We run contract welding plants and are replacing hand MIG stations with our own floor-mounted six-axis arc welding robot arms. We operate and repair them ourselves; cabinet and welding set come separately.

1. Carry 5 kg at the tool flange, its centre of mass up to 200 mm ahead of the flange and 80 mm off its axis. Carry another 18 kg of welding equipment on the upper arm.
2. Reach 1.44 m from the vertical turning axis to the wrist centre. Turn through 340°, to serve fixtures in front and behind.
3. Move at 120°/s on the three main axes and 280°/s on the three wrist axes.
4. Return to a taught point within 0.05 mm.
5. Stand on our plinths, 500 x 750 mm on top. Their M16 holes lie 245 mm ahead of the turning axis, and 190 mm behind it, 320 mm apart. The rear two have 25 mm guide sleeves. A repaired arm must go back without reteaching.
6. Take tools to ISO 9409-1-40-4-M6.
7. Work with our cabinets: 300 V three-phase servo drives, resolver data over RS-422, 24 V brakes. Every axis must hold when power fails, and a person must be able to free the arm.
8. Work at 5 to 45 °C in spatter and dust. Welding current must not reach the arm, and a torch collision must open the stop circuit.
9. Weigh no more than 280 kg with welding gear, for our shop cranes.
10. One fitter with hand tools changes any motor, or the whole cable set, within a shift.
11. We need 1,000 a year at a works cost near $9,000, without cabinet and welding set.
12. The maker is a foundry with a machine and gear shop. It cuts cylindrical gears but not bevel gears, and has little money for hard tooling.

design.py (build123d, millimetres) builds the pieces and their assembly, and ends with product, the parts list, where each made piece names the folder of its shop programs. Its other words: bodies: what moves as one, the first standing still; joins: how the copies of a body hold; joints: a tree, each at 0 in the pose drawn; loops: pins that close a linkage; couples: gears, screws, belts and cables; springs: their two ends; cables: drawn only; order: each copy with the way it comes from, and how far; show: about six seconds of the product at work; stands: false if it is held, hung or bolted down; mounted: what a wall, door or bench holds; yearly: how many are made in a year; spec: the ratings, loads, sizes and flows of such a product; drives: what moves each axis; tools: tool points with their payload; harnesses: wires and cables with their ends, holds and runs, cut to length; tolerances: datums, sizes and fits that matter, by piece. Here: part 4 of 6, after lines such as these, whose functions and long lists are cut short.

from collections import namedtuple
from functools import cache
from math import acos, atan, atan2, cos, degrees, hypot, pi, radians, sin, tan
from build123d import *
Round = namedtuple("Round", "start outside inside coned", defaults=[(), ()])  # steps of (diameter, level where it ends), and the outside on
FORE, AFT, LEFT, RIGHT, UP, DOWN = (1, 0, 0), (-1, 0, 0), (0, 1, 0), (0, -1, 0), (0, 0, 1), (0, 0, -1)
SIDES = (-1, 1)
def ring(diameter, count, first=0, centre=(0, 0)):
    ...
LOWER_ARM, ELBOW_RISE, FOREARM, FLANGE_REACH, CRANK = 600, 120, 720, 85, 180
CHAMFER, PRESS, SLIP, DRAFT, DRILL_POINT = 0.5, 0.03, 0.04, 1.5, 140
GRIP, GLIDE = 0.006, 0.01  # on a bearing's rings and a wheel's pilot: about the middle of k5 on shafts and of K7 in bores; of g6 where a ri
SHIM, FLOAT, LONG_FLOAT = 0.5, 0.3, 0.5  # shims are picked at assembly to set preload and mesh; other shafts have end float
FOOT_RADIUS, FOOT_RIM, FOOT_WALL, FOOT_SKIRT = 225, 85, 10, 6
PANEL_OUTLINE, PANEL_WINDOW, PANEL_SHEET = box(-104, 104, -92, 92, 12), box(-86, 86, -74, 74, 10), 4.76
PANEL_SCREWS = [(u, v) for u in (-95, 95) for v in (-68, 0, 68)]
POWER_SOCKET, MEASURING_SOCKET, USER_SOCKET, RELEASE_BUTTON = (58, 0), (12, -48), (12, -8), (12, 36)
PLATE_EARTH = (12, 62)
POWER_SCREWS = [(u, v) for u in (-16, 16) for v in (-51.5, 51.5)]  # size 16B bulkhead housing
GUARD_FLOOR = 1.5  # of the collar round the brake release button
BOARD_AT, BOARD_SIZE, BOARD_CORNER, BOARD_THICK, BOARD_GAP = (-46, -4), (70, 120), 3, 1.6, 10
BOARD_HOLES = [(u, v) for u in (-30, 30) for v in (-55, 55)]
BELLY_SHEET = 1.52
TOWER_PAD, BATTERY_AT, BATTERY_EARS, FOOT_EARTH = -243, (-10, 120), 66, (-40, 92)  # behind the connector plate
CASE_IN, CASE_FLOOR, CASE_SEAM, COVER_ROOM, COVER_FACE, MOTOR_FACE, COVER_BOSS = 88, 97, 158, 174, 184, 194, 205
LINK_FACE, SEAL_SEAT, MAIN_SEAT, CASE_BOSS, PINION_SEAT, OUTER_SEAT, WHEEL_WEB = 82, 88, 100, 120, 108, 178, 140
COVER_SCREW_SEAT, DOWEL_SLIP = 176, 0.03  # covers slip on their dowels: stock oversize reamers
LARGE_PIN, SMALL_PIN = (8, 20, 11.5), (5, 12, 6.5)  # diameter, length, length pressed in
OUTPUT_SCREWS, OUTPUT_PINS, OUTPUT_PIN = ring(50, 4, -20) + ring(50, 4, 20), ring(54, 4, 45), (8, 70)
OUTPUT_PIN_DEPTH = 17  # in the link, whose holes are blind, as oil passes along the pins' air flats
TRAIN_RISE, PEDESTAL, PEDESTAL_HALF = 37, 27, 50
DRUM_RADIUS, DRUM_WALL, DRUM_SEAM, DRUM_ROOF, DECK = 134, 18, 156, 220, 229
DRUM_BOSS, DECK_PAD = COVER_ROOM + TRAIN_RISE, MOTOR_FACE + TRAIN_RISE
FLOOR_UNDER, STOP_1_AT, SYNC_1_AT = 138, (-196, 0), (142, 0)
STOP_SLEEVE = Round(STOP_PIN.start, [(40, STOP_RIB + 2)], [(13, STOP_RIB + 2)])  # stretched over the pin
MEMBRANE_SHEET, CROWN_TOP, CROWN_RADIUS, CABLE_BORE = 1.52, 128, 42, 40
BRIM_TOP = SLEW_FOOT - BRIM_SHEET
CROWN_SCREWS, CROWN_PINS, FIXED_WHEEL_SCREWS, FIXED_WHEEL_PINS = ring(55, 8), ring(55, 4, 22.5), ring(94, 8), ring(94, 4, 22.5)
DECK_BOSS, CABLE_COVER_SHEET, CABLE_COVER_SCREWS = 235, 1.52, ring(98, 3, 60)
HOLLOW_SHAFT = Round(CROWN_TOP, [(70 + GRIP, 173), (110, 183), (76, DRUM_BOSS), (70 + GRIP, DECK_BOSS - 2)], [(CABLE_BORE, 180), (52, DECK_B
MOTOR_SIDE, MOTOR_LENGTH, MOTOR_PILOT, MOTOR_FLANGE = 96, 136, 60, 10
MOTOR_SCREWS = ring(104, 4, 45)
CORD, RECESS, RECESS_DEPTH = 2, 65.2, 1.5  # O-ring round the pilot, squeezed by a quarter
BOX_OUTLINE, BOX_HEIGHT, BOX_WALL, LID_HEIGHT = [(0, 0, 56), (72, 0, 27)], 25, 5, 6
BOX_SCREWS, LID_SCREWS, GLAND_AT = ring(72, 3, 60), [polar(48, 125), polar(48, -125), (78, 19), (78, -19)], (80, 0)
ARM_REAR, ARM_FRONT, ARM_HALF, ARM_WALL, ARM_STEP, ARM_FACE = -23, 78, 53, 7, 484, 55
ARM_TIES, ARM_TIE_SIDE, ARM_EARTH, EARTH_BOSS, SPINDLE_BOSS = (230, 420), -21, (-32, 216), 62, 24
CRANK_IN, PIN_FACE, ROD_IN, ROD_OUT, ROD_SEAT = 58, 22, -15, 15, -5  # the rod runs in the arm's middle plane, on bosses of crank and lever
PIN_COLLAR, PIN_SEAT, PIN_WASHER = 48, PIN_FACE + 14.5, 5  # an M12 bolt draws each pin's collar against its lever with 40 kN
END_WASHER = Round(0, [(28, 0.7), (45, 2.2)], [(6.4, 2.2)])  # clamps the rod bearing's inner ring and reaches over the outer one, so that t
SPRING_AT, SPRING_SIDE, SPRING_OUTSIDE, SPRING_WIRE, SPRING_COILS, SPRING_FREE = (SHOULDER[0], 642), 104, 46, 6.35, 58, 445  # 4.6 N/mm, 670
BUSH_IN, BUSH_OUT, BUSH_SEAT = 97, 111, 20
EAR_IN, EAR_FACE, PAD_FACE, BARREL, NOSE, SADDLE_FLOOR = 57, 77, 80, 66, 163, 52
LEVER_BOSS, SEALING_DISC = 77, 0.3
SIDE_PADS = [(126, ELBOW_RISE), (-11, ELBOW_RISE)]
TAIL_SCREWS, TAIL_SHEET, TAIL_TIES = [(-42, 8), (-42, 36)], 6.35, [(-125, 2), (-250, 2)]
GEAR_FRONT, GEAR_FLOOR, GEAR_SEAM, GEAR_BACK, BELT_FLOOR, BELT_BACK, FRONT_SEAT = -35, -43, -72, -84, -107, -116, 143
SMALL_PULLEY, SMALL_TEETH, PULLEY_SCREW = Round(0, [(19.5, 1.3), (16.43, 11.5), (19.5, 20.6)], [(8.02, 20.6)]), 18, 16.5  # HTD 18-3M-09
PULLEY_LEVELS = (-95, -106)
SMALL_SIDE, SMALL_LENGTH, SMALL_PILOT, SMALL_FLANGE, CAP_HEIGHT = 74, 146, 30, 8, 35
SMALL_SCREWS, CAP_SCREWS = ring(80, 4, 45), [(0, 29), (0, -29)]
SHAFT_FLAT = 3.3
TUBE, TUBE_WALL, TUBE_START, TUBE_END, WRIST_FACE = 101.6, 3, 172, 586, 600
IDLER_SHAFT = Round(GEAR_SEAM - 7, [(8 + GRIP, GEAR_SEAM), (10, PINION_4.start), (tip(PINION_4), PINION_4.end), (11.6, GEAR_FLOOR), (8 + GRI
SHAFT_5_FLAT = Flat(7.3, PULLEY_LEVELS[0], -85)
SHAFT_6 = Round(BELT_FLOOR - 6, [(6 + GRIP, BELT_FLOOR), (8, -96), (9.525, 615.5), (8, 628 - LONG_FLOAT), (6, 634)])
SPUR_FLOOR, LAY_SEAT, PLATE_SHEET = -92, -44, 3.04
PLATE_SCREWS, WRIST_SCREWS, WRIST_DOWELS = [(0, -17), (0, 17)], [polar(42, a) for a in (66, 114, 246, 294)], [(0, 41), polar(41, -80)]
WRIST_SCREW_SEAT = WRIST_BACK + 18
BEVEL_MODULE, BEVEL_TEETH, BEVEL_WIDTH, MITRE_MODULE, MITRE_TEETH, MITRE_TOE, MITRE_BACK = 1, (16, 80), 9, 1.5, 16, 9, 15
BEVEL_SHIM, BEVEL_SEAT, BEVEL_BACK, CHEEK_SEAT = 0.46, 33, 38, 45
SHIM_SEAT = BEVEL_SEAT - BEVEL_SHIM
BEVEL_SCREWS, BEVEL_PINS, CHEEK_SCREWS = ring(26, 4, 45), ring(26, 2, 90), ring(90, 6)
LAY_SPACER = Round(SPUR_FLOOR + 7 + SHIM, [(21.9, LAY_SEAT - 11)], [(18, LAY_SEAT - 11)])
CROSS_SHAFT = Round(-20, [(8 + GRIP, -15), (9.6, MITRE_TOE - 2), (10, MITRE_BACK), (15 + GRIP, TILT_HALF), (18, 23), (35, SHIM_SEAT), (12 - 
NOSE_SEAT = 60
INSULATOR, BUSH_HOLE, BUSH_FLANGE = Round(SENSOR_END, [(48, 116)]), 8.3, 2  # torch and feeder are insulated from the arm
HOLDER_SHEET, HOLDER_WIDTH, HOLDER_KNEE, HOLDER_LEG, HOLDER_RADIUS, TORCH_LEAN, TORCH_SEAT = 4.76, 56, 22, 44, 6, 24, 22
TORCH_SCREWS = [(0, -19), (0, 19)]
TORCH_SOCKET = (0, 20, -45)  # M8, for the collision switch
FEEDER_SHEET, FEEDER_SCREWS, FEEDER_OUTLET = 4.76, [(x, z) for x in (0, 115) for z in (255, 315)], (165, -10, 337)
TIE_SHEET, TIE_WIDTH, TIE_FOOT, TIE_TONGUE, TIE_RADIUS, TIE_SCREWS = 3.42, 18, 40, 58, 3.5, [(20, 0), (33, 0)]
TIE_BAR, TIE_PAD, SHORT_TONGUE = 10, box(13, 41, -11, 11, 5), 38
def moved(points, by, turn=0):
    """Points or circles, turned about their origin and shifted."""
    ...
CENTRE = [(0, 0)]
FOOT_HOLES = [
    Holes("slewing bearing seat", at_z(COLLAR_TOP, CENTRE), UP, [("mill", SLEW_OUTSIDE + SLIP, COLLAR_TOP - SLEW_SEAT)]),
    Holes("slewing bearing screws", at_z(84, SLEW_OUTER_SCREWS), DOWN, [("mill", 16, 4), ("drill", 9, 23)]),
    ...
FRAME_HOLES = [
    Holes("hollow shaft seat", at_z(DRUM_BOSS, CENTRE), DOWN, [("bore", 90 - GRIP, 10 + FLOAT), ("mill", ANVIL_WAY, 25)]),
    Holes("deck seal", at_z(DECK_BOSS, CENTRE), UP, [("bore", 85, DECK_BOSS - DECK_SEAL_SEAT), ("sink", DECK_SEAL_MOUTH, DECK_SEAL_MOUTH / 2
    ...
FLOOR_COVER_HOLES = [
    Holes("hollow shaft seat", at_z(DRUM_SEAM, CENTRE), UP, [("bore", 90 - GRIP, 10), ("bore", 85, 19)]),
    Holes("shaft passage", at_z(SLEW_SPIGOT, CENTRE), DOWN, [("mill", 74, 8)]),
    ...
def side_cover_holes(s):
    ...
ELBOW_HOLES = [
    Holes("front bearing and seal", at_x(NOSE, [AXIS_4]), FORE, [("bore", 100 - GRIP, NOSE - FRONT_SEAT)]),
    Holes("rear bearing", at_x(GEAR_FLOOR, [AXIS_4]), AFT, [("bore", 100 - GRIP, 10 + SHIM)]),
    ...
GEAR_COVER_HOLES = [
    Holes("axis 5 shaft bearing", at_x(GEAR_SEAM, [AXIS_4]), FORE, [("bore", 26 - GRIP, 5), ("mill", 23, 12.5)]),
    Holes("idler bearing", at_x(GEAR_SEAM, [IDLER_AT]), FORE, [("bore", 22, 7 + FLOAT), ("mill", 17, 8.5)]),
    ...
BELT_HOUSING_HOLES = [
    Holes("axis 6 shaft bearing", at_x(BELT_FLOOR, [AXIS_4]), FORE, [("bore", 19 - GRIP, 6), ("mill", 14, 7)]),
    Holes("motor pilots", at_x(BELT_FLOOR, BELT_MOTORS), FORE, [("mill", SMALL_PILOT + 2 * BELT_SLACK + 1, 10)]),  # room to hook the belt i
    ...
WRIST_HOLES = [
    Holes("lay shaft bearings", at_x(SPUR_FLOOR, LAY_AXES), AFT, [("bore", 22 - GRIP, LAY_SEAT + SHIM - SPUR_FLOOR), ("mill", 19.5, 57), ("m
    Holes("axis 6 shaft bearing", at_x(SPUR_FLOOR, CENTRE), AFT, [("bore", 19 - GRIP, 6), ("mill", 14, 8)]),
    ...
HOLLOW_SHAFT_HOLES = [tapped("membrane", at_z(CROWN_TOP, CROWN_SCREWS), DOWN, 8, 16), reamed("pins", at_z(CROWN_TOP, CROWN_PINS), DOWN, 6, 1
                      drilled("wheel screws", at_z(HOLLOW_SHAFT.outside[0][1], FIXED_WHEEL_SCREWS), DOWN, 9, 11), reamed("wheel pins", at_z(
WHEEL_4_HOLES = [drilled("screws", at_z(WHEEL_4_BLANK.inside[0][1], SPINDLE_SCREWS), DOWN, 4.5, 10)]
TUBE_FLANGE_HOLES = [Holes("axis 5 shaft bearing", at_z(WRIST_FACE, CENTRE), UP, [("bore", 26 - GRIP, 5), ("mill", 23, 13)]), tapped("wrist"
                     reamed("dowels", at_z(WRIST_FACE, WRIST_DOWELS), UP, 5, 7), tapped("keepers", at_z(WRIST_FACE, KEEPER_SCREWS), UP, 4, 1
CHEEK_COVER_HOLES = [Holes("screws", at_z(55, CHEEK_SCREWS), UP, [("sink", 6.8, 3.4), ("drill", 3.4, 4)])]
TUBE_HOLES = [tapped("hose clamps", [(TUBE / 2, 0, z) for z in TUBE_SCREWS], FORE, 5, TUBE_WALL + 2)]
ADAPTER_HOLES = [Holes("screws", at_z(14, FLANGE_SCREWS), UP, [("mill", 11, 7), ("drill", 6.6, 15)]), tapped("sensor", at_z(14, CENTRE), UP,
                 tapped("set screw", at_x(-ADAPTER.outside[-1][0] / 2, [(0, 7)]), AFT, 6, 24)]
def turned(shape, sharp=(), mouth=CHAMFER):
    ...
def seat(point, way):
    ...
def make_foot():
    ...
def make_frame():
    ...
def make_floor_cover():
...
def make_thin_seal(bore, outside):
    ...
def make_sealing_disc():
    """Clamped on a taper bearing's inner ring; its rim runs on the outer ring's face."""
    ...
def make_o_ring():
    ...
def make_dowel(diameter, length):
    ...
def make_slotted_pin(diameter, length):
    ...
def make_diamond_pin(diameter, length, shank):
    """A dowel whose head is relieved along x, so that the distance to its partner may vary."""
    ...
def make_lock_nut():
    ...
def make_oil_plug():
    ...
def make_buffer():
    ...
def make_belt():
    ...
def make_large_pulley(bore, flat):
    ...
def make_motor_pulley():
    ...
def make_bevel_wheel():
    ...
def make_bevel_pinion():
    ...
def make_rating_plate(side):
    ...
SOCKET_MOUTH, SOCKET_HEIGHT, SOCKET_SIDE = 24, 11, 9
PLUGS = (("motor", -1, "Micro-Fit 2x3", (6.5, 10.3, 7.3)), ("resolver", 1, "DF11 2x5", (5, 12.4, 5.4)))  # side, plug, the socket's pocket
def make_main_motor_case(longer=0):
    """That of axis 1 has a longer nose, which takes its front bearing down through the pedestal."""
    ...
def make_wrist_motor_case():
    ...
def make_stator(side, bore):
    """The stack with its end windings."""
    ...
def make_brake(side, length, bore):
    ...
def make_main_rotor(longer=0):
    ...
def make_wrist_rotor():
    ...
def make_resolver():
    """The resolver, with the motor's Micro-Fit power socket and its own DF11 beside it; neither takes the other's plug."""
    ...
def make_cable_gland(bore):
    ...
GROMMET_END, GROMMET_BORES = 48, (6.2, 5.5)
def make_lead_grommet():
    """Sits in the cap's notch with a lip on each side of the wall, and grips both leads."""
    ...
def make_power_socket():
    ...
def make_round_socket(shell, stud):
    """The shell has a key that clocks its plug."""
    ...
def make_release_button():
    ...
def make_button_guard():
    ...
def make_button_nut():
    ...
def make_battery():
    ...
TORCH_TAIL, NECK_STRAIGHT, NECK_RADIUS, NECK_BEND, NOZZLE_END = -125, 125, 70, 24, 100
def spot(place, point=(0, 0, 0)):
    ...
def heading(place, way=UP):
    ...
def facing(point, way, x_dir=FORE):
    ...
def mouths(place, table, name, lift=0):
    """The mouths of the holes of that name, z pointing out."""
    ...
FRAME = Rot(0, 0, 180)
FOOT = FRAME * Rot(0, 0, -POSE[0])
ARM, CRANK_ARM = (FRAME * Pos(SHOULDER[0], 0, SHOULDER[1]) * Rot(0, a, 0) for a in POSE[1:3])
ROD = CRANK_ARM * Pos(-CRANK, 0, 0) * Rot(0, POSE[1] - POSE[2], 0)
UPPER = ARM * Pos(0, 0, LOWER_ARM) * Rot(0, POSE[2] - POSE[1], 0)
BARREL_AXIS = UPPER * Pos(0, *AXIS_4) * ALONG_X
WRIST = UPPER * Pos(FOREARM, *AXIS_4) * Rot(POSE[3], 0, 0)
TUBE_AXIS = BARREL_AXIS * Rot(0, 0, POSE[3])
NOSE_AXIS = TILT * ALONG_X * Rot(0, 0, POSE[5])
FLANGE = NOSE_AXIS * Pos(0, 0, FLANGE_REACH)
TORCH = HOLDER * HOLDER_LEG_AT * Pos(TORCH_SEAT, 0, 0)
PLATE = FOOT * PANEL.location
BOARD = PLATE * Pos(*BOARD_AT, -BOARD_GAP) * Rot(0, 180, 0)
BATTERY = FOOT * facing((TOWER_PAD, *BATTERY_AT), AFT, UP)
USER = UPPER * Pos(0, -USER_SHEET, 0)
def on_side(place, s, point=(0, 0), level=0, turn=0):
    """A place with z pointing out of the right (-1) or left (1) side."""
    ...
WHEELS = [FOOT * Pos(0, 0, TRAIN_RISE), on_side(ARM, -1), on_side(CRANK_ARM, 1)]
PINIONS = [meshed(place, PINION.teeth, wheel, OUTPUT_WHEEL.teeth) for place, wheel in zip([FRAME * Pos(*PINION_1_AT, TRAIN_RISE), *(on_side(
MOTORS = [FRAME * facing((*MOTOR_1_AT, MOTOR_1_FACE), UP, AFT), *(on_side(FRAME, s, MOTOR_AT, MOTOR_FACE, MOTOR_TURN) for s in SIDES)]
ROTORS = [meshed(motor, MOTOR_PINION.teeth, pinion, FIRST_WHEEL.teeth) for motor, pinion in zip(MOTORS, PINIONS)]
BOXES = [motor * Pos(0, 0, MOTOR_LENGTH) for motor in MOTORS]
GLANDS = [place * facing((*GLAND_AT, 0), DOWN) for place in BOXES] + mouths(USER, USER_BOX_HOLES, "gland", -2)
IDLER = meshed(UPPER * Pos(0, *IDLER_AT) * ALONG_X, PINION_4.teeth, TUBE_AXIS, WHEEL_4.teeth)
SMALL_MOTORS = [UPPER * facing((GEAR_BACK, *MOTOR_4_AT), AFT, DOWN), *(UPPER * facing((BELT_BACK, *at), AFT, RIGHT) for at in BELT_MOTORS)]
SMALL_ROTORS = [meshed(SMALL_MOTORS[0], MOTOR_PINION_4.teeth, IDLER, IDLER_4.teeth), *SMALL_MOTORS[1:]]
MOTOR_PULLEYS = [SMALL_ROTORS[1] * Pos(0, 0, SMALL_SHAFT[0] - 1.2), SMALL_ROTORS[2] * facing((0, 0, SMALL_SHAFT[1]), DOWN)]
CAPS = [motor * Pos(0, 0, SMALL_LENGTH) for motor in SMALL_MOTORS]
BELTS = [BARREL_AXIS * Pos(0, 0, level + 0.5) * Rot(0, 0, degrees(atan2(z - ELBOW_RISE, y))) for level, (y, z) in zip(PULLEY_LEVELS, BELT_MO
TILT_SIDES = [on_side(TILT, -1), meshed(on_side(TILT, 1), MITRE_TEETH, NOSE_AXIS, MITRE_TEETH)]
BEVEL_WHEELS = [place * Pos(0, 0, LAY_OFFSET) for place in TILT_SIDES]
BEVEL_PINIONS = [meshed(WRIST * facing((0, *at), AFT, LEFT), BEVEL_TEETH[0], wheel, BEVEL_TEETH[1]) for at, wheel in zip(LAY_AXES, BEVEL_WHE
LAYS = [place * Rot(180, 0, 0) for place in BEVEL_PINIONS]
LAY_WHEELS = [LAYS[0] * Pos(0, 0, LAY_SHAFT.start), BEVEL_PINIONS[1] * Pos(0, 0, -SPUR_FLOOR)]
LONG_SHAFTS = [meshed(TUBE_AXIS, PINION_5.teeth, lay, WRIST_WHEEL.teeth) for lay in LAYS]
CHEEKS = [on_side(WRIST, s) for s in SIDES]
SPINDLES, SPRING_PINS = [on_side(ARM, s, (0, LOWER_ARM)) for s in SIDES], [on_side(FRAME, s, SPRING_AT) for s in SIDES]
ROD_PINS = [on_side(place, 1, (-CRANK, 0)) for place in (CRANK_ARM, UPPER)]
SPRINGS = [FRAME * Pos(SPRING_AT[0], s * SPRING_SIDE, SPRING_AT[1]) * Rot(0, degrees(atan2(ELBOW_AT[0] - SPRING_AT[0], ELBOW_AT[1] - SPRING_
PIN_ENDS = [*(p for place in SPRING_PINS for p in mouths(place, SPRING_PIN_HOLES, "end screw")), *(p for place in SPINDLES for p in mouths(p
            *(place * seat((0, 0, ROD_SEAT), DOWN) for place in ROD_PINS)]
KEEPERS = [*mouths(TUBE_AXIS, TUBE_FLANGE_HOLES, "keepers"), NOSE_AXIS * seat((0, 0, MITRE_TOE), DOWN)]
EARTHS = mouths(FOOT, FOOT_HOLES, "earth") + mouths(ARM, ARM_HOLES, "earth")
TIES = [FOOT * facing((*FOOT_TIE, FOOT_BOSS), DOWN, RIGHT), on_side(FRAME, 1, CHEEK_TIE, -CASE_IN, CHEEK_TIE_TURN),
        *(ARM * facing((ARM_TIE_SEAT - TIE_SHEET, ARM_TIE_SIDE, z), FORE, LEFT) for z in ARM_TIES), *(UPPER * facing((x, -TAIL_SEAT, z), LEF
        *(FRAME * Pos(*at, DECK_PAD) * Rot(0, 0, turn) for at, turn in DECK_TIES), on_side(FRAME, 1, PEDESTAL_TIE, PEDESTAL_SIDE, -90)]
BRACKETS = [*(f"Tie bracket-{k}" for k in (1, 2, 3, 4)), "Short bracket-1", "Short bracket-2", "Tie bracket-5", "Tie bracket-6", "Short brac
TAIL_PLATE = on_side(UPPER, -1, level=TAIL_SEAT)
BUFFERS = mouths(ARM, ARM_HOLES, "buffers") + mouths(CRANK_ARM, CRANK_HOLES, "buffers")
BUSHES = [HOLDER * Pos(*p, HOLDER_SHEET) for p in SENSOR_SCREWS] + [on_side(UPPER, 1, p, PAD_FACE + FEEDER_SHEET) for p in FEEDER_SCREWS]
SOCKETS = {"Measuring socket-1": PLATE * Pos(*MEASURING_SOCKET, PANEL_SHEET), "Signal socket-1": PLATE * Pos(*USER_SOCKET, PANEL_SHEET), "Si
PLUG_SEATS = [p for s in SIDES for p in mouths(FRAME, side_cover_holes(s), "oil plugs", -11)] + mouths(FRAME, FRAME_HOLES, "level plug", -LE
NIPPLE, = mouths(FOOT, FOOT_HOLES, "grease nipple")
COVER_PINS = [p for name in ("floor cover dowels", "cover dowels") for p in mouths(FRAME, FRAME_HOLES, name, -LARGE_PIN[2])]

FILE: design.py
SMALL_PINS = mouths(UPPER, ELBOW_HOLES, "gear cover dowels", -SMALL_PIN[2]) + mouths(TUBE_AXIS, TUBE_FLANGE_HOLES, "dowels", -SMALL_PIN[2])


def second_pins(places):
    """The second of each pair, with x toward the first."""
    return [facing(b.position, heading(b), a.position - b.position) for a, b in zip(places[::2], places[1::2])]


def over(places, points=CENTRE, level=0):
    return [place * Pos(*p, level) for place in places for p in points]


# Screws: size and places. Cap screws are class 12.9. Every thread gets anaerobic thread lock, which also seals the holes that open into oil.
SCREWS = {
    "Foot screw": ("ISO4762 M8x35", mouths(FOOT, FOOT_HOLES, "slewing bearing screws", -4)),
    "Crown screw": ("ISO4762 M8x20", mouths(FOOT, HOLLOW_SHAFT_HOLES, "membrane", MEMBRANE_SHEET + 6)),
    "Fixed wheel screw": ("ISO4762 M8x20", over([FOOT], FIXED_WHEEL_SCREWS, HOLLOW_SHAFT.outside[1][1])),
    "Belly screw": ("ISO7380 M5x10", mouths(FOOT, FOOT_HOLES, "belly plate", BELLY_SHEET)),
    "Panel screw": ("ISO7380 M5x12", over([PLATE], PANEL_SCREWS, PANEL_SHEET)),
    "Socket screw": ("ISO4762 M4x12", over([PLATE], moved(POWER_SCREWS, POWER_SOCKET), PANEL_SHEET + 5)),
    "Board screw": ("ISO4762 M3x16", over([BOARD], BOARD_HOLES, BOARD_THICK)),
    "Battery screw": ("ISO4762 M5x12", over([BATTERY], ring(BATTERY_EARS, 2, 90), 4)),
    "Earth screw": ("ISO4762 M5x10", over(EARTHS, level=1)),
    "Plate earth screw": ("ISO4762 M5x8", [PLATE * seat((*PLATE_EARTH, -1), DOWN)]),
    "Slewing screw": ("ISO4762 M8x35", mouths(FRAME, FLOOR_COVER_HOLES, "slewing bearing", 16)),
    "Floor cover screw": ("ISO4762 M8x25", mouths(FRAME, FLOOR_COVER_HOLES, "rim screws", -9)),
    "Side cover screw": ("ISO4762 M8x35", [p for s in SIDES for p in mouths(FRAME, side_cover_holes(s), "rim screws", COVER_SCREW_SEAT - COVER_FACE)]),
    "Plug screw": ("ISO4026 M8x10", mouths(FRAME, FRAME_HOLES, "tooling holes")),
    "Equipment screw": ("ISO4762 M8x12", [p for s in SIDES for p in mouths(FRAME, side_cover_holes(s), "equipment")]),
    "Cable cover screw": ("ISO7380 M4x8", mouths(FRAME, FRAME_HOLES, "cable cover", CABLE_COVER_SHEET)),
    "Main motor screw": ("ISO4762 M6x20", over(MOTORS, MOTOR_SCREWS, MOTOR_FLANGE)),
    "Box screw": ("ISO4762 M4x12", over(BOXES, BOX_SCREWS, BOX_WALL)),
    "Lid screw": ("ISO4762 M4x12", over(BOXES, LID_SCREWS, BOX_HEIGHT + LID_HEIGHT)),
    "Output screw": ("ISO4762 M10x80", over(WHEELS[1:], OUTPUT_SCREWS, WHEEL_WEB)),
    "Tie screw": ("ISO7380 M5x10", [p for k, tie in enumerate(TIES) for p in over([tie * Rot(180, 0, 0) if k in (2, 3) else tie * Pos(0, 0, TIE_SHEET)], TIE_SCREWS)]),
    "End screw": ("ISO7380 M6x12", over(PIN_ENDS[:4], level=1.5) + over(PIN_ENDS[4:], level=END_WASHER.outside[-1][1])),  # low heads, to clear the rod's caps
    "Axis 4 wheel screw": ("ISO4762 M4x16", mouths(TUBE_AXIS, WHEEL_4_HOLES, "screws")),
    "Gear cover screw": ("ISO4762 M6x25", mouths(UPPER, GEAR_COVER_HOLES, "rim screws")[:-1]),
    "Belt housing screw": ("ISO4762 M5x40", mouths(UPPER, BELT_HOUSING_HOLES, "screws")),
    "Through screw": ("ISO4762 M6x55", mouths(UPPER, BELT_HOUSING_HOLES, "through screw")),
    "Wrist motor screw": ("ISO4762 M5x16", over(SMALL_MOTORS[:1], SMALL_SCREWS, SMALL_FLANGE)),
    "Belt motor screw": ("ISO4762 M4x16", over(SMALL_MOTORS[1:], SMALL_SCREWS, SMALL_FLANGE + 0.8)),
    "Pulley set screw": ("ISO4026 M4x6", [place * seat((SHAFT_FLAT + 6, 0, PULLEY_SCREW), FORE) for place in MOTOR_PULLEYS]),
    "Keeper screw": ("ISO7380 M4x10", over(KEEPERS, level=1)),
    "Cap screw": ("ISO4762 M4x12", over(CAPS, CAP_SCREWS, 3)),
    "Tail screw": ("ISO10642 M6x16", over([TAIL_PLATE], TAIL_SCREWS, TAIL_SHEET)),
    "User box screw": ("ISO4762 M8x25", over([on_side(USER, -1)], SIDE_PADS, PAD_FACE + 9)),
    "Feeder plate screw": ("ISO4762 M8x20", [on_side(UPPER, 1, p, PAD_FACE + FEEDER_SHEET) for p in SIDE_PADS]),
    "Feeder screw": ("ISO4762 M6x20", over(BUSHES[2:], level=BUSH_FLANGE)),
    "Wrist screw": ("ISO4762 M6x30", [WRIST * seat((WRIST_SCREW_SEAT, *p), FORE) for p in WRIST_SCREWS]),
    "Bearing plate screw": ("ISO4762 M5x10", mouths(WRIST, WRIST_HOLES, "bearing plate", PLATE_SHEET)),
    "Cheek screw": ("ISO10642 M3x10", [p for cheek in CHEEKS for p in mouths(cheek, CHEEK_COVER_HOLES, "screws")]),
    "Grease plug": ("ISO4026 M6x6", mouths(WRIST, WRIST_HOLES, "grease plugs")),
    "Tilt hub screw": ("ISO4762 M4x25", over(TILT_SIDES[:1], BEVEL_SCREWS, BEVEL_BACK)),
    "Bevel screw": ("ISO4762 M4x12", over(TILT_SIDES[1:], BEVEL_SCREWS, BEVEL_BACK)),
    "Tube screw": ("ISO7380 M5x6", mouths(TUBE_AXIS, TUBE_HOLES, "hose clamps")),
    "Sensor set screw": ("ISO4026 M6x20", mouths(FLANGE, ADAPTER_HOLES, "set screw", -1)),
    "Adapter screw": ("ISO4762 M6x16", mouths(FLANGE, ADAPTER_HOLES, "screws", -7)),
    "Holder screw": ("ISO4762 M6x20", over(BUSHES[:2], level=BUSH_FLANGE)),
    "Torch screw": ("ISO4762 M6x16", over([TORCH], TORCH_SCREWS, HOLDER_SHEET)),
}

# Bearings: name, (bore, outside, width), and for each its place, its shaft and its housing. Balls and rollers are left off
# Ball bearings outside oil have seals of their own; the elbow's open taper rollers lie between a lip seal and a sealing disc, the rod's barrel rollers between a lip seal and a cap.
COVERS = ["Frame-1", "Right cover-1", "Left cover-1"]
BEARINGS = {
    # The upper one stands above the oil of axis 1. The lip seal behind each is packed with grease
    "Hollow shaft bearing": ("ball bearing 61814-2RS 70x90x10, greased for life", (70, 90, 10), [(FOOT * Pos(0, 0, z), "Hollow shaft-1", seat_in) for z, seat_in in ((DRUM_BOSS, "Frame-1"), (DRUM_SEAM - 10, "Floor cover-1"))]),
    "Pinion bearing": ("cylindrical roller bearing NJ202 15x35x11, normal clearance", (15, 35, 11), [(PINIONS[k] * Pos(0, 0, z), f"Pinion shaft-{k + 1}", seat_in)
                       for k, under in enumerate(("Floor cover-1", "Frame-1", "Frame-1")) for z, seat_in in ((PINION_SEAT, under), (COVER_ROOM, COVERS[k]))[:2 if k else 1]]),
    "Deck bearing": ("ball bearing 6202-2RS 15x35x11, greased for life", (15, 35, 11), [(PINIONS[0] * Pos(0, 0, COVER_ROOM), "Pinion shaft-1", "Frame-1")]),  # above the oil of axis 1
    "Shoulder bearing": ("taper roller bearing 32914 70x100x20", (70, 100, 20), [(WHEELS[k] * Pos(0, 0, MAIN_SEAT), f"Shoulder shaft-{k}", "Frame-1") for k in (1, 2)]),
    "Cover bearing": ("taper roller bearing 32005 25x47x15", (25, 47, 15), [(WHEELS[k] * Pos(0, 0, OUTER_SEAT), f"Shoulder shaft-{k}", COVERS[k]) for k in (1, 2)]),
    "Support bearing": ("ball bearing 6006-2RS 30x55x13", (30, 55, 13), [(WHEELS[2] * Pos(0, 0, ARM_FACE - 14), "Shoulder shaft-2", "Lower arm-1")]),
    "Elbow bearing": ("taper roller bearing 32004 20x42x15", (20, 42, 15), [(place * Pos(0, 0, EAR_FACE - 15), f"Elbow spindle-{k + 1}", "Elbow housing-1") for k, place in enumerate(SPINDLES)]),
    "Rod bearing": ("barrel roller bearing 20204 20x47x14", (20, 47, 14), [(place * Pos(0, 0, ROD_SEAT), f"Rod pin-{k + 1}", "Link rod-1") for k, place in enumerate(ROD_PINS)]),
    "Forearm bearing": ("ball bearing 61816 80x100x10", (80, 100, 10), [(TUBE_AXIS * Pos(0, 0, z), "Forearm spindle-1", "Elbow housing-1") for z in (FRONT_SEAT, GEAR_FLOOR)]),
    "Idler bearing": ("BEARING 608", (8, 22, 7), [(IDLER * Pos(0, 0, z), "Idler shaft-1", seat_in) for z, seat_in in ((GEAR_FLOOR, "Elbow housing-1"), (IDLER_SHAFT.start, "Gear cover-1"))]),
    "Axis 5 shaft bearing": ("BEARING 6803", (17, 26, 5), [(TUBE_AXIS * Pos(0, 0, z), "Axis 5 shaft-1", seat_in) for z, seat_in in ((GEAR_SEAM - 5, "Gear cover-1"), (WRIST_FACE - 5, "Tube flange-1"))]),
    "Axis 6 shaft bearing": ("BEARING 626", (6, 19, 6), [(TUBE_AXIS * Pos(0, 0, z), "Axis 6 shaft-1", seat_in) for z, seat_in in ((SHAFT_6.start, "Belt housing-1"), (FOREARM + SPUR_FLOOR, "Wrist housing-1"))]),
    "Lay shaft bearing": ("BEARING 608", (8, 22, 7), [(place * Pos(0, 0, SPUR_FLOOR), f"Lay shaft-{k}", "Wrist housing-1") for k, place in enumerate(LAYS, 1)]),
    "Bevel pinion bearing": ("double-row angular contact bearing 30/8-2RS 8x22x11", (8, 22, 11), [(place * Pos(0, 0, LAY_SEAT - 11), f"Lay shaft-{k}", "Wrist housing-1") for k, place in enumerate(LAYS, 1)]),
    "Cheek bearing": ("BEARING 6900", (10, 22, 6), [(CHEEKS[k] * Pos(0, 0, CHEEK_SEAT), on, f"Cheek cover-{k + 1}") for k, on in enumerate(("Tilt hub-1", "Cross shaft-1"))]),
    "Cross shaft bearing": ("BEARING 688", (8, 16, 5), [(TILT_SIDES[1] * Pos(0, 0, CROSS_SHAFT.start), "Cross shaft-1", "Tilt body-1")]),
    "Tilt body bearing": ("BEARING 6902", (15, 28, 7), [(place * Pos(0, 0, z), on, "Tilt body-1") for place, z, on in ((TILT_SIDES[1], MITRE_BACK, "Cross shaft-1"), (NOSE_AXIS, NOSE_SEAT - 7, "Tool flange-1"), (NOSE_AXIS, MITRE_BACK, "Tool flange-1"))]),
}


def copies_of(piece, places):
    return [place * piece for place in places]


def screws(name):
    return copies_of(make_screw(SCREWS[name][0]), SCREWS[name][1])


def rings(name, outer):
    return copies_of(make_bearing_ring(*BEARINGS[name][1], outer), [place for place, *_ in BEARINGS[name][2]])


# Wiring. The controller's cabinet holds the supplies, the six drives and the stop circuit that cuts them.
#   300 V three-phase, 3.5 A (axes 1 to 3) and 1.2 A (4 to 6), from each drive: power socket, panel harness, main harness, the motor's power plug
#   24 V brakes, 2.1 A in all, from the brake contactor, or past it from the guarded release button: power socket, two splices, the same plugs
#   24 V, 0.25 A, and the RS-422 link: measuring socket (M17, which the feeder's M23 plug does not fit), measuring board J1; 7.2 V from the battery on BT1 feeds only its standby rail, which keeps the turn counts
#   Resolvers: excited and read by the measuring board, J3 and J4, three screened pairs each; the screens are grounded at the board and end blind at the motor
#   Wire feeder motor, 42 V 2 A, its tachometer and the 24 V gas valve: signal socket 1, main harness, signal socket 2, feeder lead
#   Collision switch, 24 V in the stop circuit: the same way to the feeder, then the control cores of the torch's hose and the sensor lead
#   Earth: the power socket's two first-make contacts, which are bonded to its housing. One leads to a screw in the connector plate, the other through a splice
#   to each motor and to screws in foot and lower arm; the paint is masked under all three lugs
#   Welding current, gas and wire: feeder, torch cable, torch; the hose to the feeder belongs to the welding set and is left off
# The main harness is pinned and tested on the bench. Its plugs pass the hollow shaft and the glands' holes, and the split glands and grommets close round it afterwards.
# Only loose wires and thin pairs twist in axis 1, in a wide sleeve that leaves the deck through a boot. Outside the castings every run has a closed sleeve or conduit.
LINK_NETS = ["VIN", "GND", "TX_P", "TX_N", "RX_P", "RX_N"]
FEEDER_WIRES = [("FEED_P", 22, 2), ("FEED_N", 22, 2), ("GAS", 26, 0.3), ("GAS_0V", 26, 0.3), ("CRASH_A", 26, 0.05), ("CRASH_B", 26, 0.05)]  # net, AWG, amps
TACHO_NETS = ["TACHO_P", "TACHO_N", "TACHO_SCREEN"]
COLOURS = ["white", "brown", "green", "yellow", "grey", "pink", "blue", "red"]
AXES, WINDINGS = range(1, 7), range(3)


def resolver_nets(axis):
    """Each winding's pair and its screen."""
    return [net for winding in ("EXC", f"SIN{axis}", f"COS{axis}") for net in (winding, "VMID", "GND")]


def way(place, *points):
    return [spot(place, p) for p in points]


def end(on, by, place, at=(0, 0, 0), out=DOWN, row=LEFT, pins=(), **more):
    listed = {"pins": {str(k): spot(place, Vector(at) + Vector(*p)) for k, p in pins.items()}} if pins else {}
    return {"on": on, "by": by, "at": spot(place, at), "out": heading(place, out), "row": heading(place, row), **listed, **more}


def socket_end(copy, count):
    return end(copy, "solder", SOCKETS[copy], (0, 0, -10), pins=dict(enumerate(ring(9, count), 1)))


# Plug pairs between the main harness and the sockets' leads: kind, lead, body, place, point, the way in which the main harness leaves, row
PAIRS = {"lower motors": ("Micro-Fit 2x10", "Panel harness", "foot", FOOT, (-270, -34, 22), LEFT, FORE), "upper motors": ("Micro-Fit 2x9", "Panel harness", "foot", FOOT, (-306, -34, 22), LEFT, FORE),
         "user in": ("Nano-Fit 2x5", "User inlet", "foot", FOOT, (-338, -24, 22), LEFT, FORE), "user out": ("Nano-Fit 2x5", "User outlet", "upper arm", UPPER, (80, -116, 90), AFT, LEFT)}


def inline(name):
    kind, other, body, place, at, out, row = PAIRS[name]
    return {"by": kind, "mates": f"{other}.{name}", "body": body, "at": spot(place, at), "out": heading(place, out), "row": heading(place, row)}


def mate(name):
    return inline(name) | {"mates": f"Main harness.{name}", "out": [-v for v in inline(name)["out"]]}


def passing(place, at, along, **more):
    return {"at": spot(place, at), "along": heading(place, along), **more}


def covered(cover, *via):
    return {"via": list(via), "cover": cover}


def pair(size, d, start, finish, nets, first, second):
    return {"kind": f"2x{size} screened robot cable, FEP twisted pair", "d": d, "from": start, "to": finish,
            "cores": [[net, str(first + k), str(second + k), colour, 0.02] for k, (net, colour) in enumerate(zip(nets, ("white", "brown", "screen")))]}


def motor_cores(axis):
    """Net, pin of the plug pair in the foot, wire and amps, in the order of the motor plug's pins."""
    amps, brake, size, plug = (3.5, 0.45, "AWG20 flex", "lower motors") if axis < 4 else (1.2, 0.25, "AWG22 flex", "upper motors")
    cores = [*((f"{phase}{axis}", f"{size} 600 V black", amps) for phase in "UVW"), ("PE", f"{size} green-yellow"), ("BRAKE", "AWG26 flex red", brake), ("BRAKE_0V", "AWG26 flex blue", brake)]
    return [(net, f"{plug}.{k}", *wire) for k, (net, *wire) in enumerate(cores, 1 + 6 * ((axis - 1) % 3))]


def feeder_cores(start, finish):
    return {"wires": [[net, f"{start}.{k}", f"{finish}.{k}", f"AWG{gauge} flex {COLOURS[k - 1]}", amps] for k, (net, gauge, amps) in enumerate(FEEDER_WIRES, 1)],
            "cables": [pair(0.14, 2.6, start, finish, TACHO_NETS, 7, 7)]}


def motor(axis, parts="case, plate, stator, brake, resolver"):
    kind, k = ("Axis 1", 1) if axis == 1 else ("Main", axis - 1) if axis < 4 else ("Wrist", axis - 3)
    return [f"{kind} motor {part}-{k}" for part in parts.split(", ")]


MOTOR_BACKS = {axis: (*motor(axis, "resolver"), place) for axis, place in zip(AXES, BOXES + CAPS)}
BUNDLES, USER_CORES = (20, 20, 14.5, 14.5, 14.5, 22, 8.5, 12, 8.5), feeder_cores("user in", "user out")
MAIN_HARNESS = {
    "name": "Main harness", "after": "@user box",
    "ends": {
        **{name: inline(name) for name in PAIRS}, "arm earth": end("Earth screw-2", "ring M5", ARM, (EARTH_BOSS, *ARM_EARTH), UP, AFT),
        "lower resolvers": {"board": "Measuring board-1", "ref": "J3"}, "upper resolvers": {"board": "Measuring board-1", "ref": "J4"},
        **{f"{name} {axis}": end(copy, kind, place, (SOCKET_MOUTH, s * SOCKET_SIDE, SOCKET_HEIGHT), FORE) for axis, (copy, place) in MOTOR_BACKS.items() for name, s, kind, _ in PLUGS},
    },
    "holds": {
        **{f"tie {k}": passing(place, (-d / 2, 0, (SHORT_TONGUE if "Short" in copy else TIE_TONGUE) - TIE_BAR / 2), LEFT, tie=copy) for k, (place, d, copy) in enumerate(zip(TIES, BUNDLES, BRACKETS), 1)},
        **{f"gland {k}": passing(place, (0, 0, 5), UP, by=copy, after=copy) for k, (place, copy) in enumerate(zip(GLANDS, ("Cable gland-1", "Cable gland-2", "Cable gland-3", "User gland-1")), 1)},
        **{f"{name} grommet {k + 3}": passing(cap, (GROMMET_END - 5, s * SOCKET_SIDE, SOCKET_HEIGHT), FORE, by=f"Lead grommet-{k}", after=f"Lead grommet-{k}") for k, cap in enumerate(CAPS, 1) for name, s, *_ in PLUGS},
        "foot fork": passing(FOOT, (-296, 58, 26), LEFT), "deck fork": passing(FRAME, (-40, -46, 326), UP), "tail fork": passing(UPPER, (-335, -45, 112), FORE),
    },
    "runs": [
        *([name, length, "foot fork"] for name, length in (("lower motors", 100), ("upper motors", 95), ("user in", 100), ("lower resolvers", 100), ("upper resolvers", 95))),
        covered("braid", "foot fork", 210, *way(FOOT, (-258, 92, 34), (-220, 54, 34), (-192, 10, 27)), "tie 1"),  # slack to plug the connector plate in
        covered("sleeve", "tie 1", 425, *way(FOOT, (-105, 6, 27), (-60, 22, 42), (-14, 12, 82), (0, 0, 135), (0, 0, 215), (0, 0, 250)), "tie 2"),
        covered("sleeve", "tie 2", 485, *way(FRAME, (50, -44, 392)), *way(ARM, (0, -30, 0), (26, -28, 90)), "tie 3"),
        covered("sleeve", "tie 3", 194, "tie 4"), ["tie 3", 80, *way(ARM, (46, -32, 258)), "arm earth"],
        covered("sleeve", "tie 4", 344, *way(ARM, (22, -16, 510)), *way(UPPER, (-18, -12, -16), (-72, -28, 4)), "tie 5"),
        covered("sleeve", "tie 5", 127, "tie 6"),
        covered("conduit 16", "tie 6", 310, *way(UPPER, (-335, -36, -4), (-400, -40, 35), (-390, -44, 100)), "tail fork"),
        *(covered("sleeve", "tail fork", length, f"{name} grommet {axis}", 11 + 2 * (s + 1), f"{name} {axis}") for axis, length in ((4, 130), (5, 100), (6, 106)) for name, s, *_ in PLUGS),
        covered("sleeve", "tie 2", 135, *way(FRAME, (12, -40, 372), (-28, -44, 368)), "deck fork"),
        covered("sleeve", "deck fork", 82, "tie 7"),
        covered("sleeve", "deck fork", 160, *way(FRAME, (-52, -32, 282), (-100, 4, 280)), "tie 8"),
        covered("orange sleeve", "tie 8", 165, *way(FRAME, (-204, 24, 290), (-216, 68, 325)), "gland 1"),
        covered("orange sleeve", "tie 7", 300, *way(FRAME, (-112, -100, 280), (-92, -170, 272), (-48, -250, 268)), "gland 2"),
        covered("orange sleeve", "tie 8", 225, *way(FRAME, (-196, 22, 284), (-202, 90, 280), (-190, 148, 276)), "tie 9", 215, *way(FRAME, (-95, 185, 272), (-52, 255, 268)), "gland 3"),
        *([f"gland {axis}", 70 + 2 * s, *way(BOXES[axis - 1], (64, s * 6, 17)), f"{name} {axis}"] for axis in (1, 2, 3) for name, s, *_ in PLUGS),
        covered("sleeve", "tie 5", 285, *way(UPPER, (-165, -52, 28), (-140, -98, 52), (-70, -128, 36), (-20, -128, 22)), "gland 4"),
        ["gland 4", 95, *way(UPPER, (24, -121, 90)), "user out"],
    ],
    "wires": [*([net, pin, f"motor {axis}.{k}", *wire] for axis in AXES for k, (net, pin, *wire) in enumerate(motor_cores(axis), 1)),
              ["PE", "lower motors.19", "arm earth.1", "AWG20 flex green-yellow"], *USER_CORES["wires"]],
    "cables": [*(pair(0.08, 2.3, "lower resolvers" if axis < 4 else "upper resolvers", f"resolver {axis}", resolver_nets(axis)[3 * k:], 1 + 9 * ((axis - 1) % 3) + 3 * k, 1 + 3 * k) for axis in AXES for k in WINDINGS),
               *USER_CORES["cables"]],
}
PANEL_HARNESS = {
    "name": "Panel harness", "after": "@connector plate",
    "ends": {
        "power": end("Power socket-1", "solder", PLATE, (*POWER_SOCKET, PANEL_SHEET - 10), pins={k + 1: (7 * (k % 4 - 1.5), 7.5 * (k // 4 - 2.5)) for k in range(21)} | {"PE1": (0, -38), "PE2": (0, 38)}),
        "button": end("Brake release button-1", "solder", PLATE, (*RELEASE_BUTTON, PANEL_SHEET + GUARD_FLOOR - 22), pitch=6),
        "brake splice": passing(FOOT, (-262, -92, 110), UP, by="splice"), "return splice": passing(FOOT, (-270, -106, 110), UP, by="splice"),
        "earth splice": passing(FOOT, (-256, -106, 110), UP, by="splice"), "plate earth": end("Plate earth screw-1", "ring M5", PLATE, (*PLATE_EARTH, 0), FORE, DOWN),
        "foot earth": end("Earth screw-1", "ring M5", FOOT, (TOWER_PAD, *FOOT_EARTH), RIGHT, AFT), "lower motors": mate("lower motors"), "upper motors": mate("upper motors"),
    },
    "holds": {"fork": passing(FOOT, (-286, -84, 56), DOWN)},
    "runs": [[name, length, "fork"] for name, length in (("power", 100), ("button", 140), ("brake splice", 65), ("return splice", 65), ("earth splice", 68), ("foot earth", 80), ("plate earth", 160), ("lower motors", 65), ("upper motors", 65))],
    "wires": [*([net, source, pin, *wire] for axis in AXES for source, (net, pin, *wire) in zip([f"power.{3 * axis + k - 2}" for k in range(3)] + ["earth splice.1", "brake splice.1", "return splice.1"], motor_cores(axis))),
              ["BRAKE", "power.19", "brake splice.1", "AWG22 flex red", 2.1], ["BRAKE_0V", "power.20", "return splice.1", "AWG22 flex blue", 2.1],
              ["RELEASE_24V", "power.21", "button.1", "AWG22 flex orange", 2.1], ["BRAKE", "button.2", "brake splice.1", "AWG22 flex red", 2.1],
              *(["PE", *ends, "AWG16 flex green-yellow"] for ends in (("power.PE1", "earth splice.1"), ("power.PE2", "plate earth.1"), ("earth splice.1", "foot earth.1"))),
              ["PE", "earth splice.1", "lower motors.19", "AWG20 flex green-yellow"]],
}

HARNESSES = [
    MAIN_HARNESS, PANEL_HARNESS,
    {"name": "User inlet", "after": "@connector plate", "ends": {"socket": socket_end("Signal socket-1", 9), "user in": mate("user in")}, "runs": [["socket", 135, *way(FOOT, (-325, -50, 56)), "user in"]], **feeder_cores("socket", "user in")},
    {"name": "User outlet", "after": "@user box", "ends": {"socket": socket_end("Signal socket-2", 9), "user out": mate("user out")}, "runs": [["socket", 105, "user out"]], **feeder_cores("socket", "user out")},
    {"name": "Board link", "after": "Board screw-4", "ends": {"socket": socket_end("Measuring socket-1", 6), "board": {"board": "Measuring board-1", "ref": "J1"}},
     "runs": [covered("twisted", "socket", 150, *way(PLATE, (0, -34, -42), (-36, 28, -48)), "board")],
     "wires": [[net, f"socket.{k}", f"board.{k}", f"AWG26 flex {colour}", 0.25] for k, (net, colour) in enumerate(zip(LINK_NETS, COLOURS), 1)]},
    {"name": "Battery lead", "after": "@connector plate", "ends": {"cell": end("Backup battery-1", "lead", BATTERY, (-18, 0, 11), AFT, pitch=3), "board": {"board": "Measuring board-1", "ref": "BT1"}},
     "runs": [covered("twisted", "cell", 200, *way(FOOT, (-246, 15, 56), (-252, 62, 66), (-270, 35, 100)), "board")],
     "wires": [["VBAT", "cell.1", "board.1", "AWG24 red", 0.05], ["GND", "cell.2", "board.2", "AWG24 black", 0.05]]},
    {"name": "Feeder lead", "ends": {"plug": end("Signal socket-2", "M23", SOCKETS["Signal socket-2"], (0, 0, 22), UP, exit=heading(UPPER, RIGHT)) | {"row": heading(UPPER, UP)}, "feeder": end("Wire feeder-1", "lead", UPPER, (105, -50, 262), RIGHT, FORE)},
     "runs": [["plug", 320, *way(UPPER, (225, -175, 125), (150, -160, 200), (108, -100, 256)), "feeder"]],
     "cables": [{"kind": "8x0.25 screened robot cable", "d": 6.5, "from": "plug", "to": "feeder",
                 "cores": [[net, str(k), str(k), colour, amps] for k, ((net, *_, amps), colour) in enumerate(zip(FEEDER_WIRES + [(net, 0.02) for net in TACHO_NETS], COLOURS + ["screen"]), 1)]}]},
    {"name": "Sensor lead", "ends": {"sensor": end("Collision sensor-1", "lead", FLANGE, (0, 23, 24), LEFT, FORE), "torch": end("Torch-1", "M8 3", TORCH, TORCH_SOCKET, LEFT, FORE)},
     "runs": [["sensor", 125, "torch"]], "cables": [{"kind": "2x0.25 cable", "d": 3.5, "from": "sensor", "to": "torch", "cores": [["CRASH_A", "1", "1", "brown", 0.05], ["CRASH_B", "2", "3", "blue", 0.05]]}]},
]
# The torch is bought with its hose: conductor, gas way, two control cores and a Bowden liner for the wire. Its slack serves the welding poses, not the wrist's whole range; it is only drawn
TORCH_CONDUIT = {"d": 20, "finish": "black rubber", "through": [
    [body, spot(place, at), heading(place, along)] for body, place, at, along in (
        ("upper arm", UPPER, FEEDER_OUTLET, FORE), ("upper arm", UPPER, (290, -15, 336), (1, -0.1, -0.15)), ("upper arm", UPPER, (445, -50, 272), (1, -0.3, -0.55)),
        ("forearm", WRIST, (-85, -45, 85), (0.6, -0.5, -0.5)), ("flange", TORCH, (0, 0, TORCH_TAIL), UP))]}

if __name__ == "__main__":
    assembly = Compound(children=[
        FOOT * make_foot(),  # Foot-1
        FOOT * Pos(0, 0, FOOT_SKIRT - BELLY_SHEET) * make_belly_plate(),  # Belly plate-1
        PLATE * make_connector_plate(),  # Connector plate-1
        PLATE * Pos(*POWER_SOCKET, PANEL_SHEET) * make_power_socket(),  # Power socket-1
        SOCKETS["Measuring socket-1"] * make_round_socket(17, 16),  # Measuring socket-1
        *copies_of(make_round_socket(23, 20), [SOCKETS[f"Signal socket-{k}"] for k in (1, 2)]),  # Signal socket
        PLATE * Pos(*RELEASE_BUTTON, PANEL_SHEET) * make_button_guard(),  # Button guard-1
        PLATE * Pos(*RELEASE_BUTTON, PANEL_SHEET + GUARD_FLOOR) * make_release_button(),  # Brake release button-1
        PLATE * Pos(*RELEASE_BUTTON, -4) * make_button_nut(),  # Button nut-1
        BOARD * make_measuring_board(),  # Measuring board-1
        *copies_of(tube(6, 3.2, 0, BOARD_GAP), over([BOARD], BOARD_HOLES, -BOARD_GAP)),  # Board spacer
        BATTERY * make_battery(),  # Backup battery-1
        FOOT * make_membrane(),  # Membrane-1
        FOOT * Pos(0, 0, CROWN_TOP - MEMBRANE_SHEET - 6) * make_clamp_ring(),  # Clamp ring-1
        FOOT * Pos(0, 0, BRIM_TOP) * make_brim_ring(),  # Brim ring-1
        FOOT * make_hollow_shaft(),  # Hollow shaft-1
        *copies_of(make_slotted_pin(6, 20), mouths(FOOT, HOLLOW_SHAFT_HOLES, "pins", MEMBRANE_SHEET + 6)),  # Crown pin
        FOOT * make_cable_liner(),  # Cable liner-1
        WHEELS[0] * make_fixed_wheel(),  # Fixed gear-1
        *copies_of(make_slotted_pin(*LARGE_PIN[:2]), mouths(FOOT, HOLLOW_SHAFT_HOLES, "wheel pins", LARGE_PIN[1] / 2)),  # Fixed gear pin
        FOOT * make_slewing_outer(),  # Slewing bearing outer-1
        FRAME * make_slewing_inner(),  # Slewing bearing inner-1
        FRAME * make_v_ring(),  # Slewing seal-1
        NIPPLE * make_grease_nipple(),  # Grease nipple-1
        FRAME * make_frame(),  # Frame-1
        FRAME * make_floor_cover(),  # Floor cover-1
        FRAME * Pos(0, 0, DECK_BOSS) * make_cable_cover(),  # Cable cover-1
        FRAME * Pos(0, 0, DECK_BOSS) * make_cable_boot(),  # Cable boot-1
        FRAME * Pos(*STOP_1_AT) * make_stop_pin(),  # Stop pin-1
        FRAME * Pos(*STOP_1_AT) * turned(STOP_SLEEVE),  # Stop sleeve-1
        FRAME * make_side_cover(-1),  # Right cover-1
        FRAME * make_side_cover(1),  # Left cover-1
        *copies_of(make_dowel(*LARGE_PIN[:2]), COVER_PINS[::2]),  # Cover dowel
        *copies_of(make_diamond_pin(*LARGE_PIN), second_pins(COVER_PINS)),  # Cover diamond pin
        *copies_of(make_oil_plug(), over(PLUG_SEATS, level=1.5)),  # Oil plug
        *copies_of(tube(20, 16.2, 0, 1.5), PLUG_SEATS),  # Plug washer
        *copies_of(tube(47 - SLIP, 37, 0, SHIM), over(WHEELS[1:], level=OUTER_SEAT + 15)),  # Cover shim
        *copies_of(make_o_ring(), over(MOTORS, level=-RECESS_DEPTH / 2)),  # Motor O-ring
        *copies_of(make_lip_seal(70, 85, 8), [FRAME * seat((0, 0, DECK_PAD), DOWN), FRAME * Pos(0, 0, DRUM_SEAM - 19), *over(WHEELS[1:], level=SEAL_SEAT)]),  # Shaft seal
        *copies_of(make_shoulder_shaft(), WHEELS[1:]),  # Shoulder shaft
        *copies_of(make_output_wheel(), WHEELS[1:]),  # Output gear
        *copies_of(make_dowel(*OUTPUT_PIN), over(WHEELS[1:], OUTPUT_PINS, LINK_FACE - OUTPUT_PIN_DEPTH)),  # Output pin
        *copies_of(make_pinion_shaft(), PINIONS),  # Pinion shaft
        *copies_of(make_key(), PINIONS),  # Key
        *copies_of(make_first_wheel(), PINIONS),  # First gear
        MOTORS[0] * make_main_motor_case(PEDESTAL),  # Axis 1 motor case-1
        MOTORS[0] * Rot(0, 0, -90) * make_rating_plate(MOTOR_SIDE),  # Axis 1 motor plate-1
        MOTORS[0] * make_stator(MOTOR_SIDE, 49),  # Axis 1 motor stator-1
        ROTORS[0] * make_main_rotor(PEDESTAL),  # Axis 1 motor rotor-1
        MOTORS[0] * make_brake(MOTOR_SIDE, MOTOR_LENGTH, 21),  # Axis 1 motor brake-1
        BOXES[0] * make_resolver(),  # Axis 1 motor resolver-1
        *copies_of(make_main_motor_case(), MOTORS[1:]),  # Main motor case
        *copies_of(make_rating_plate(MOTOR_SIDE), [place * Rot(0, 0, 90) for place in MOTORS[1:]]),  # Main motor plate
        *copies_of(make_stator(MOTOR_SIDE, 49), MOTORS[1:]),  # Main motor stator
        *copies_of(make_main_rotor(), ROTORS[1:]),  # Main motor rotor
        *copies_of(make_brake(MOTOR_SIDE, MOTOR_LENGTH, 21), MOTORS[1:]),  # Main motor brake
        *copies_of(make_resolver(), BOXES[1:]),  # Main motor resolver
        *copies_of(make_terminal_box(), BOXES),  # Terminal box
        *copies_of(make_terminal_lid(), over(BOXES, level=BOX_HEIGHT)),  # Terminal lid
        *copies_of(make_cable_gland(8.3), GLANDS[:3]),  # Cable gland
        GLANDS[3] * make_cable_gland(5.4),  # User gland-1
        *copies_of(make_buffer(), BUFFERS),  # Stop buffer
        *copies_of(make_tie_bracket(), TIES[:4] + TIES[6:8]),  # Tie bracket
        *copies_of(make_short_bracket(), TIES[4:6] + TIES[8:]),  # Short bracket
        *copies_of(make_lifting_eye(), [on_side(FRAME, s, SPRING_AT, CASE_SEAM, 90) for s in SIDES]),  # Lifting eye
        *copies_of(make_spring_pin(), SPRING_PINS),  # Spring pin
        *copies_of(make_spring_bush(), over(PIN_ENDS[:4], level=BUSH_IN - BUSH_OUT)),  # Spring bush
        *copies_of(tube(35, 6.4, 0, 1.5), PIN_ENDS[:4]),  # Eye washer
        *copies_of(make_end_washer(), PIN_ENDS[4:]),  # End washer
        *copies_of(make_balancing_spring(), SPRINGS),  # Balancing spring
        ARM * make_lower_arm(),  # Lower arm-1
        *copies_of(make_elbow_spindle(), SPINDLES),  # Elbow spindle
        *copies_of(make_thin_seal(26, 34), over(SPINDLES, level=EAR_IN)),  # Elbow seal
        *copies_of(make_sealing_disc(), over(SPINDLES, level=EAR_FACE)),  # Sealing disc
        *copies_of(make_lock_nut(), over(SPINDLES, level=EAR_FACE + SEALING_DISC)),  # Lock nut
        CRANK_ARM * make_crank(),  # Crank-1
        *copies_of(make_rod_pin(), ROD_PINS),  # Rod pin
        *copies_of(tube(35, 13, 0, PIN_WASHER), over(ROD_PINS, level=PIN_SEAT)),  # Rod pin washer
        *copies_of(make_rod_pin_bolt(), over(ROD_PINS, level=PIN_SEAT + PIN_WASHER)),  # Rod pin bolt
        ROD * make_link_rod(),  # Link rod-1
        *copies_of(make_thin_seal(30, 40), over(ROD_PINS, level=ROD_OUT - 4)),  # Rod seal
        *copies_of(turned(Round(0, [(47 - 3 * GRIP, 7)], [(41, 5.5), (0, 7)])), over(PIN_ENDS[4:], level=ROD_SEAT - ROD_IN - 7)),  # Rod cap
        UPPER * make_elbow_housing(),  # Elbow housing-1
        UPPER * make_gear_cover(),  # Gear cover-1
        UPPER * make_belt_housing(),  # Belt housing-1
        USER * make_user_box(),  # User box-1
        on_side(UPPER, -1, level=PAD_FACE) * make_user_box_back(),  # User box back-1
        TAIL_PLATE * make_tail_plate(),  # Tail plate-1
        *copies_of(make_dowel(*SMALL_PIN[:2]), SMALL_PINS[::2]),  # Small dowel
        *copies_of(make_diamond_pin(*SMALL_PIN), second_pins(SMALL_PINS)),  # Small diamond pin
        TUBE_AXIS * seat((0, 0, NOSE), DOWN) * make_lip_seal(85, 100, 9),  # Forearm seal-1
        *copies_of(make_wrist_motor_case(), SMALL_MOTORS),  # Wrist motor case
        *copies_of(make_rating_plate(SMALL_SIDE), [place * Rot(0, 0, 180) for place in SMALL_MOTORS]),  # Wrist motor plate
        *copies_of(make_stator(SMALL_SIDE, 31), SMALL_MOTORS),  # Wrist motor stator
        *copies_of(make_wrist_rotor(), SMALL_ROTORS),  # Wrist motor rotor
        *copies_of(make_brake(SMALL_SIDE, SMALL_LENGTH, 13), SMALL_MOTORS),  # Wrist motor brake
        *copies_of(make_resolver(), CAPS),  # Wrist motor resolver
        *copies_of(make_motor_cap(), CAPS),  # Motor cap
        *copies_of(make_lead_grommet(), CAPS),  # Lead grommet
        *copies_of(tube(9, 4.3, 0, 0.8), over(SMALL_MOTORS[1:], SMALL_SCREWS, SMALL_FLANGE)),  # Belt motor washer
        *copies_of(tube(12, 4.3, 0, 1), KEEPERS),  # Keeper washer
        BARREL_AXIS * Pos(0, 0, GEAR_FLOOR + 10) * tube(100 - SLIP, 90, 0, SHIM),  # Forearm shim-1
        SMALL_ROTORS[0] * make_motor_pinion(),  # Motor pinion-1
        IDLER * make_idler_shaft(),  # Idler shaft-1
        IDLER * make_idler_wheel(),  # Idler gear-1
        TUBE_AXIS * make_axis_4_wheel(),  # Axis 4 gear-1
        TUBE_AXIS * make_forearm_spindle(),  # Forearm spindle-1
        TUBE_AXIS * make_forearm_tube(),  # Forearm tube-1
        TUBE_AXIS * make_tube_flange(),  # Tube flange-1
        *copies_of(make_motor_pulley(), MOTOR_PULLEYS),  # Motor pulley
        *copies_of(make_belt(), BELTS),  # Belt
        LONG_SHAFTS[0] * Pos(0, 0, PULLEY_LEVELS[0]) * make_large_pulley(16, SHAFT_5_FLAT.height),  # Axis 5 pulley-1
        LONG_SHAFTS[1] * Pos(0, 0, PULLEY_LEVELS[1]) * make_large_pulley(8, SHAFT_FLAT),  # Axis 6 pulley-1
        LONG_SHAFTS[0] * make_axis_5_shaft(),  # Axis 5 shaft-1
        LONG_SHAFTS[1] * make_axis_6_shaft(),  # Axis 6 shaft-1
        LONG_SHAFTS[0] * make_axis_5_pinion(),  # Axis 5 pinion-1
        LONG_SHAFTS[1] * make_axis_6_pinion(),  # Axis 6 pinion-1
        WRIST * make_wrist_housing(),  # Wrist housing-1
        WRIST * ALONG_X * Pos(0, 0, SPUR_FLOOR - PLATE_SHEET) * make_bearing_plate(),  # Bearing plate-1
        *copies_of(make_lay_shaft(), LAYS),  # Lay shaft
        *copies_of(make_lay_spacer(), LAYS),  # Lay spacer
        *copies_of(tube(22 - SLIP, 19, 0, SHIM), over(LAYS, level=LAY_SEAT) + over(LAYS, level=LAY_SPACER.start - SHIM)),  # Lay shim
        *copies_of(make_wrist_wheel(), LAY_WHEELS),  # Wrist gear
        *copies_of(make_bevel_pinion(), BEVEL_PINIONS),  # Bevel pinion
        *copies_of(make_bevel_wheel(), BEVEL_WHEELS),  # Bevel gear
        *copies_of(make_bevel_shim(), over(TILT_SIDES, level=SHIM_SEAT)),  # Bevel shim
        *copies_of(make_slotted_pin(4, 24), over(TILT_SIDES[:1], BEVEL_PINS, BEVEL_BACK)),  # Tilt hub pin
        *copies_of(make_slotted_pin(4, 14), over(TILT_SIDES[1:], BEVEL_PINS, BEVEL_BACK)),  # Cross shaft pin
        *copies_of(make_cheek_cover(), CHEEKS),  # Cheek cover
        *copies_of(tube(22 - SLIP, 16, 0, SHIM), over(CHEEKS, level=CHEEK_SEAT + 6)),  # Cheek shim
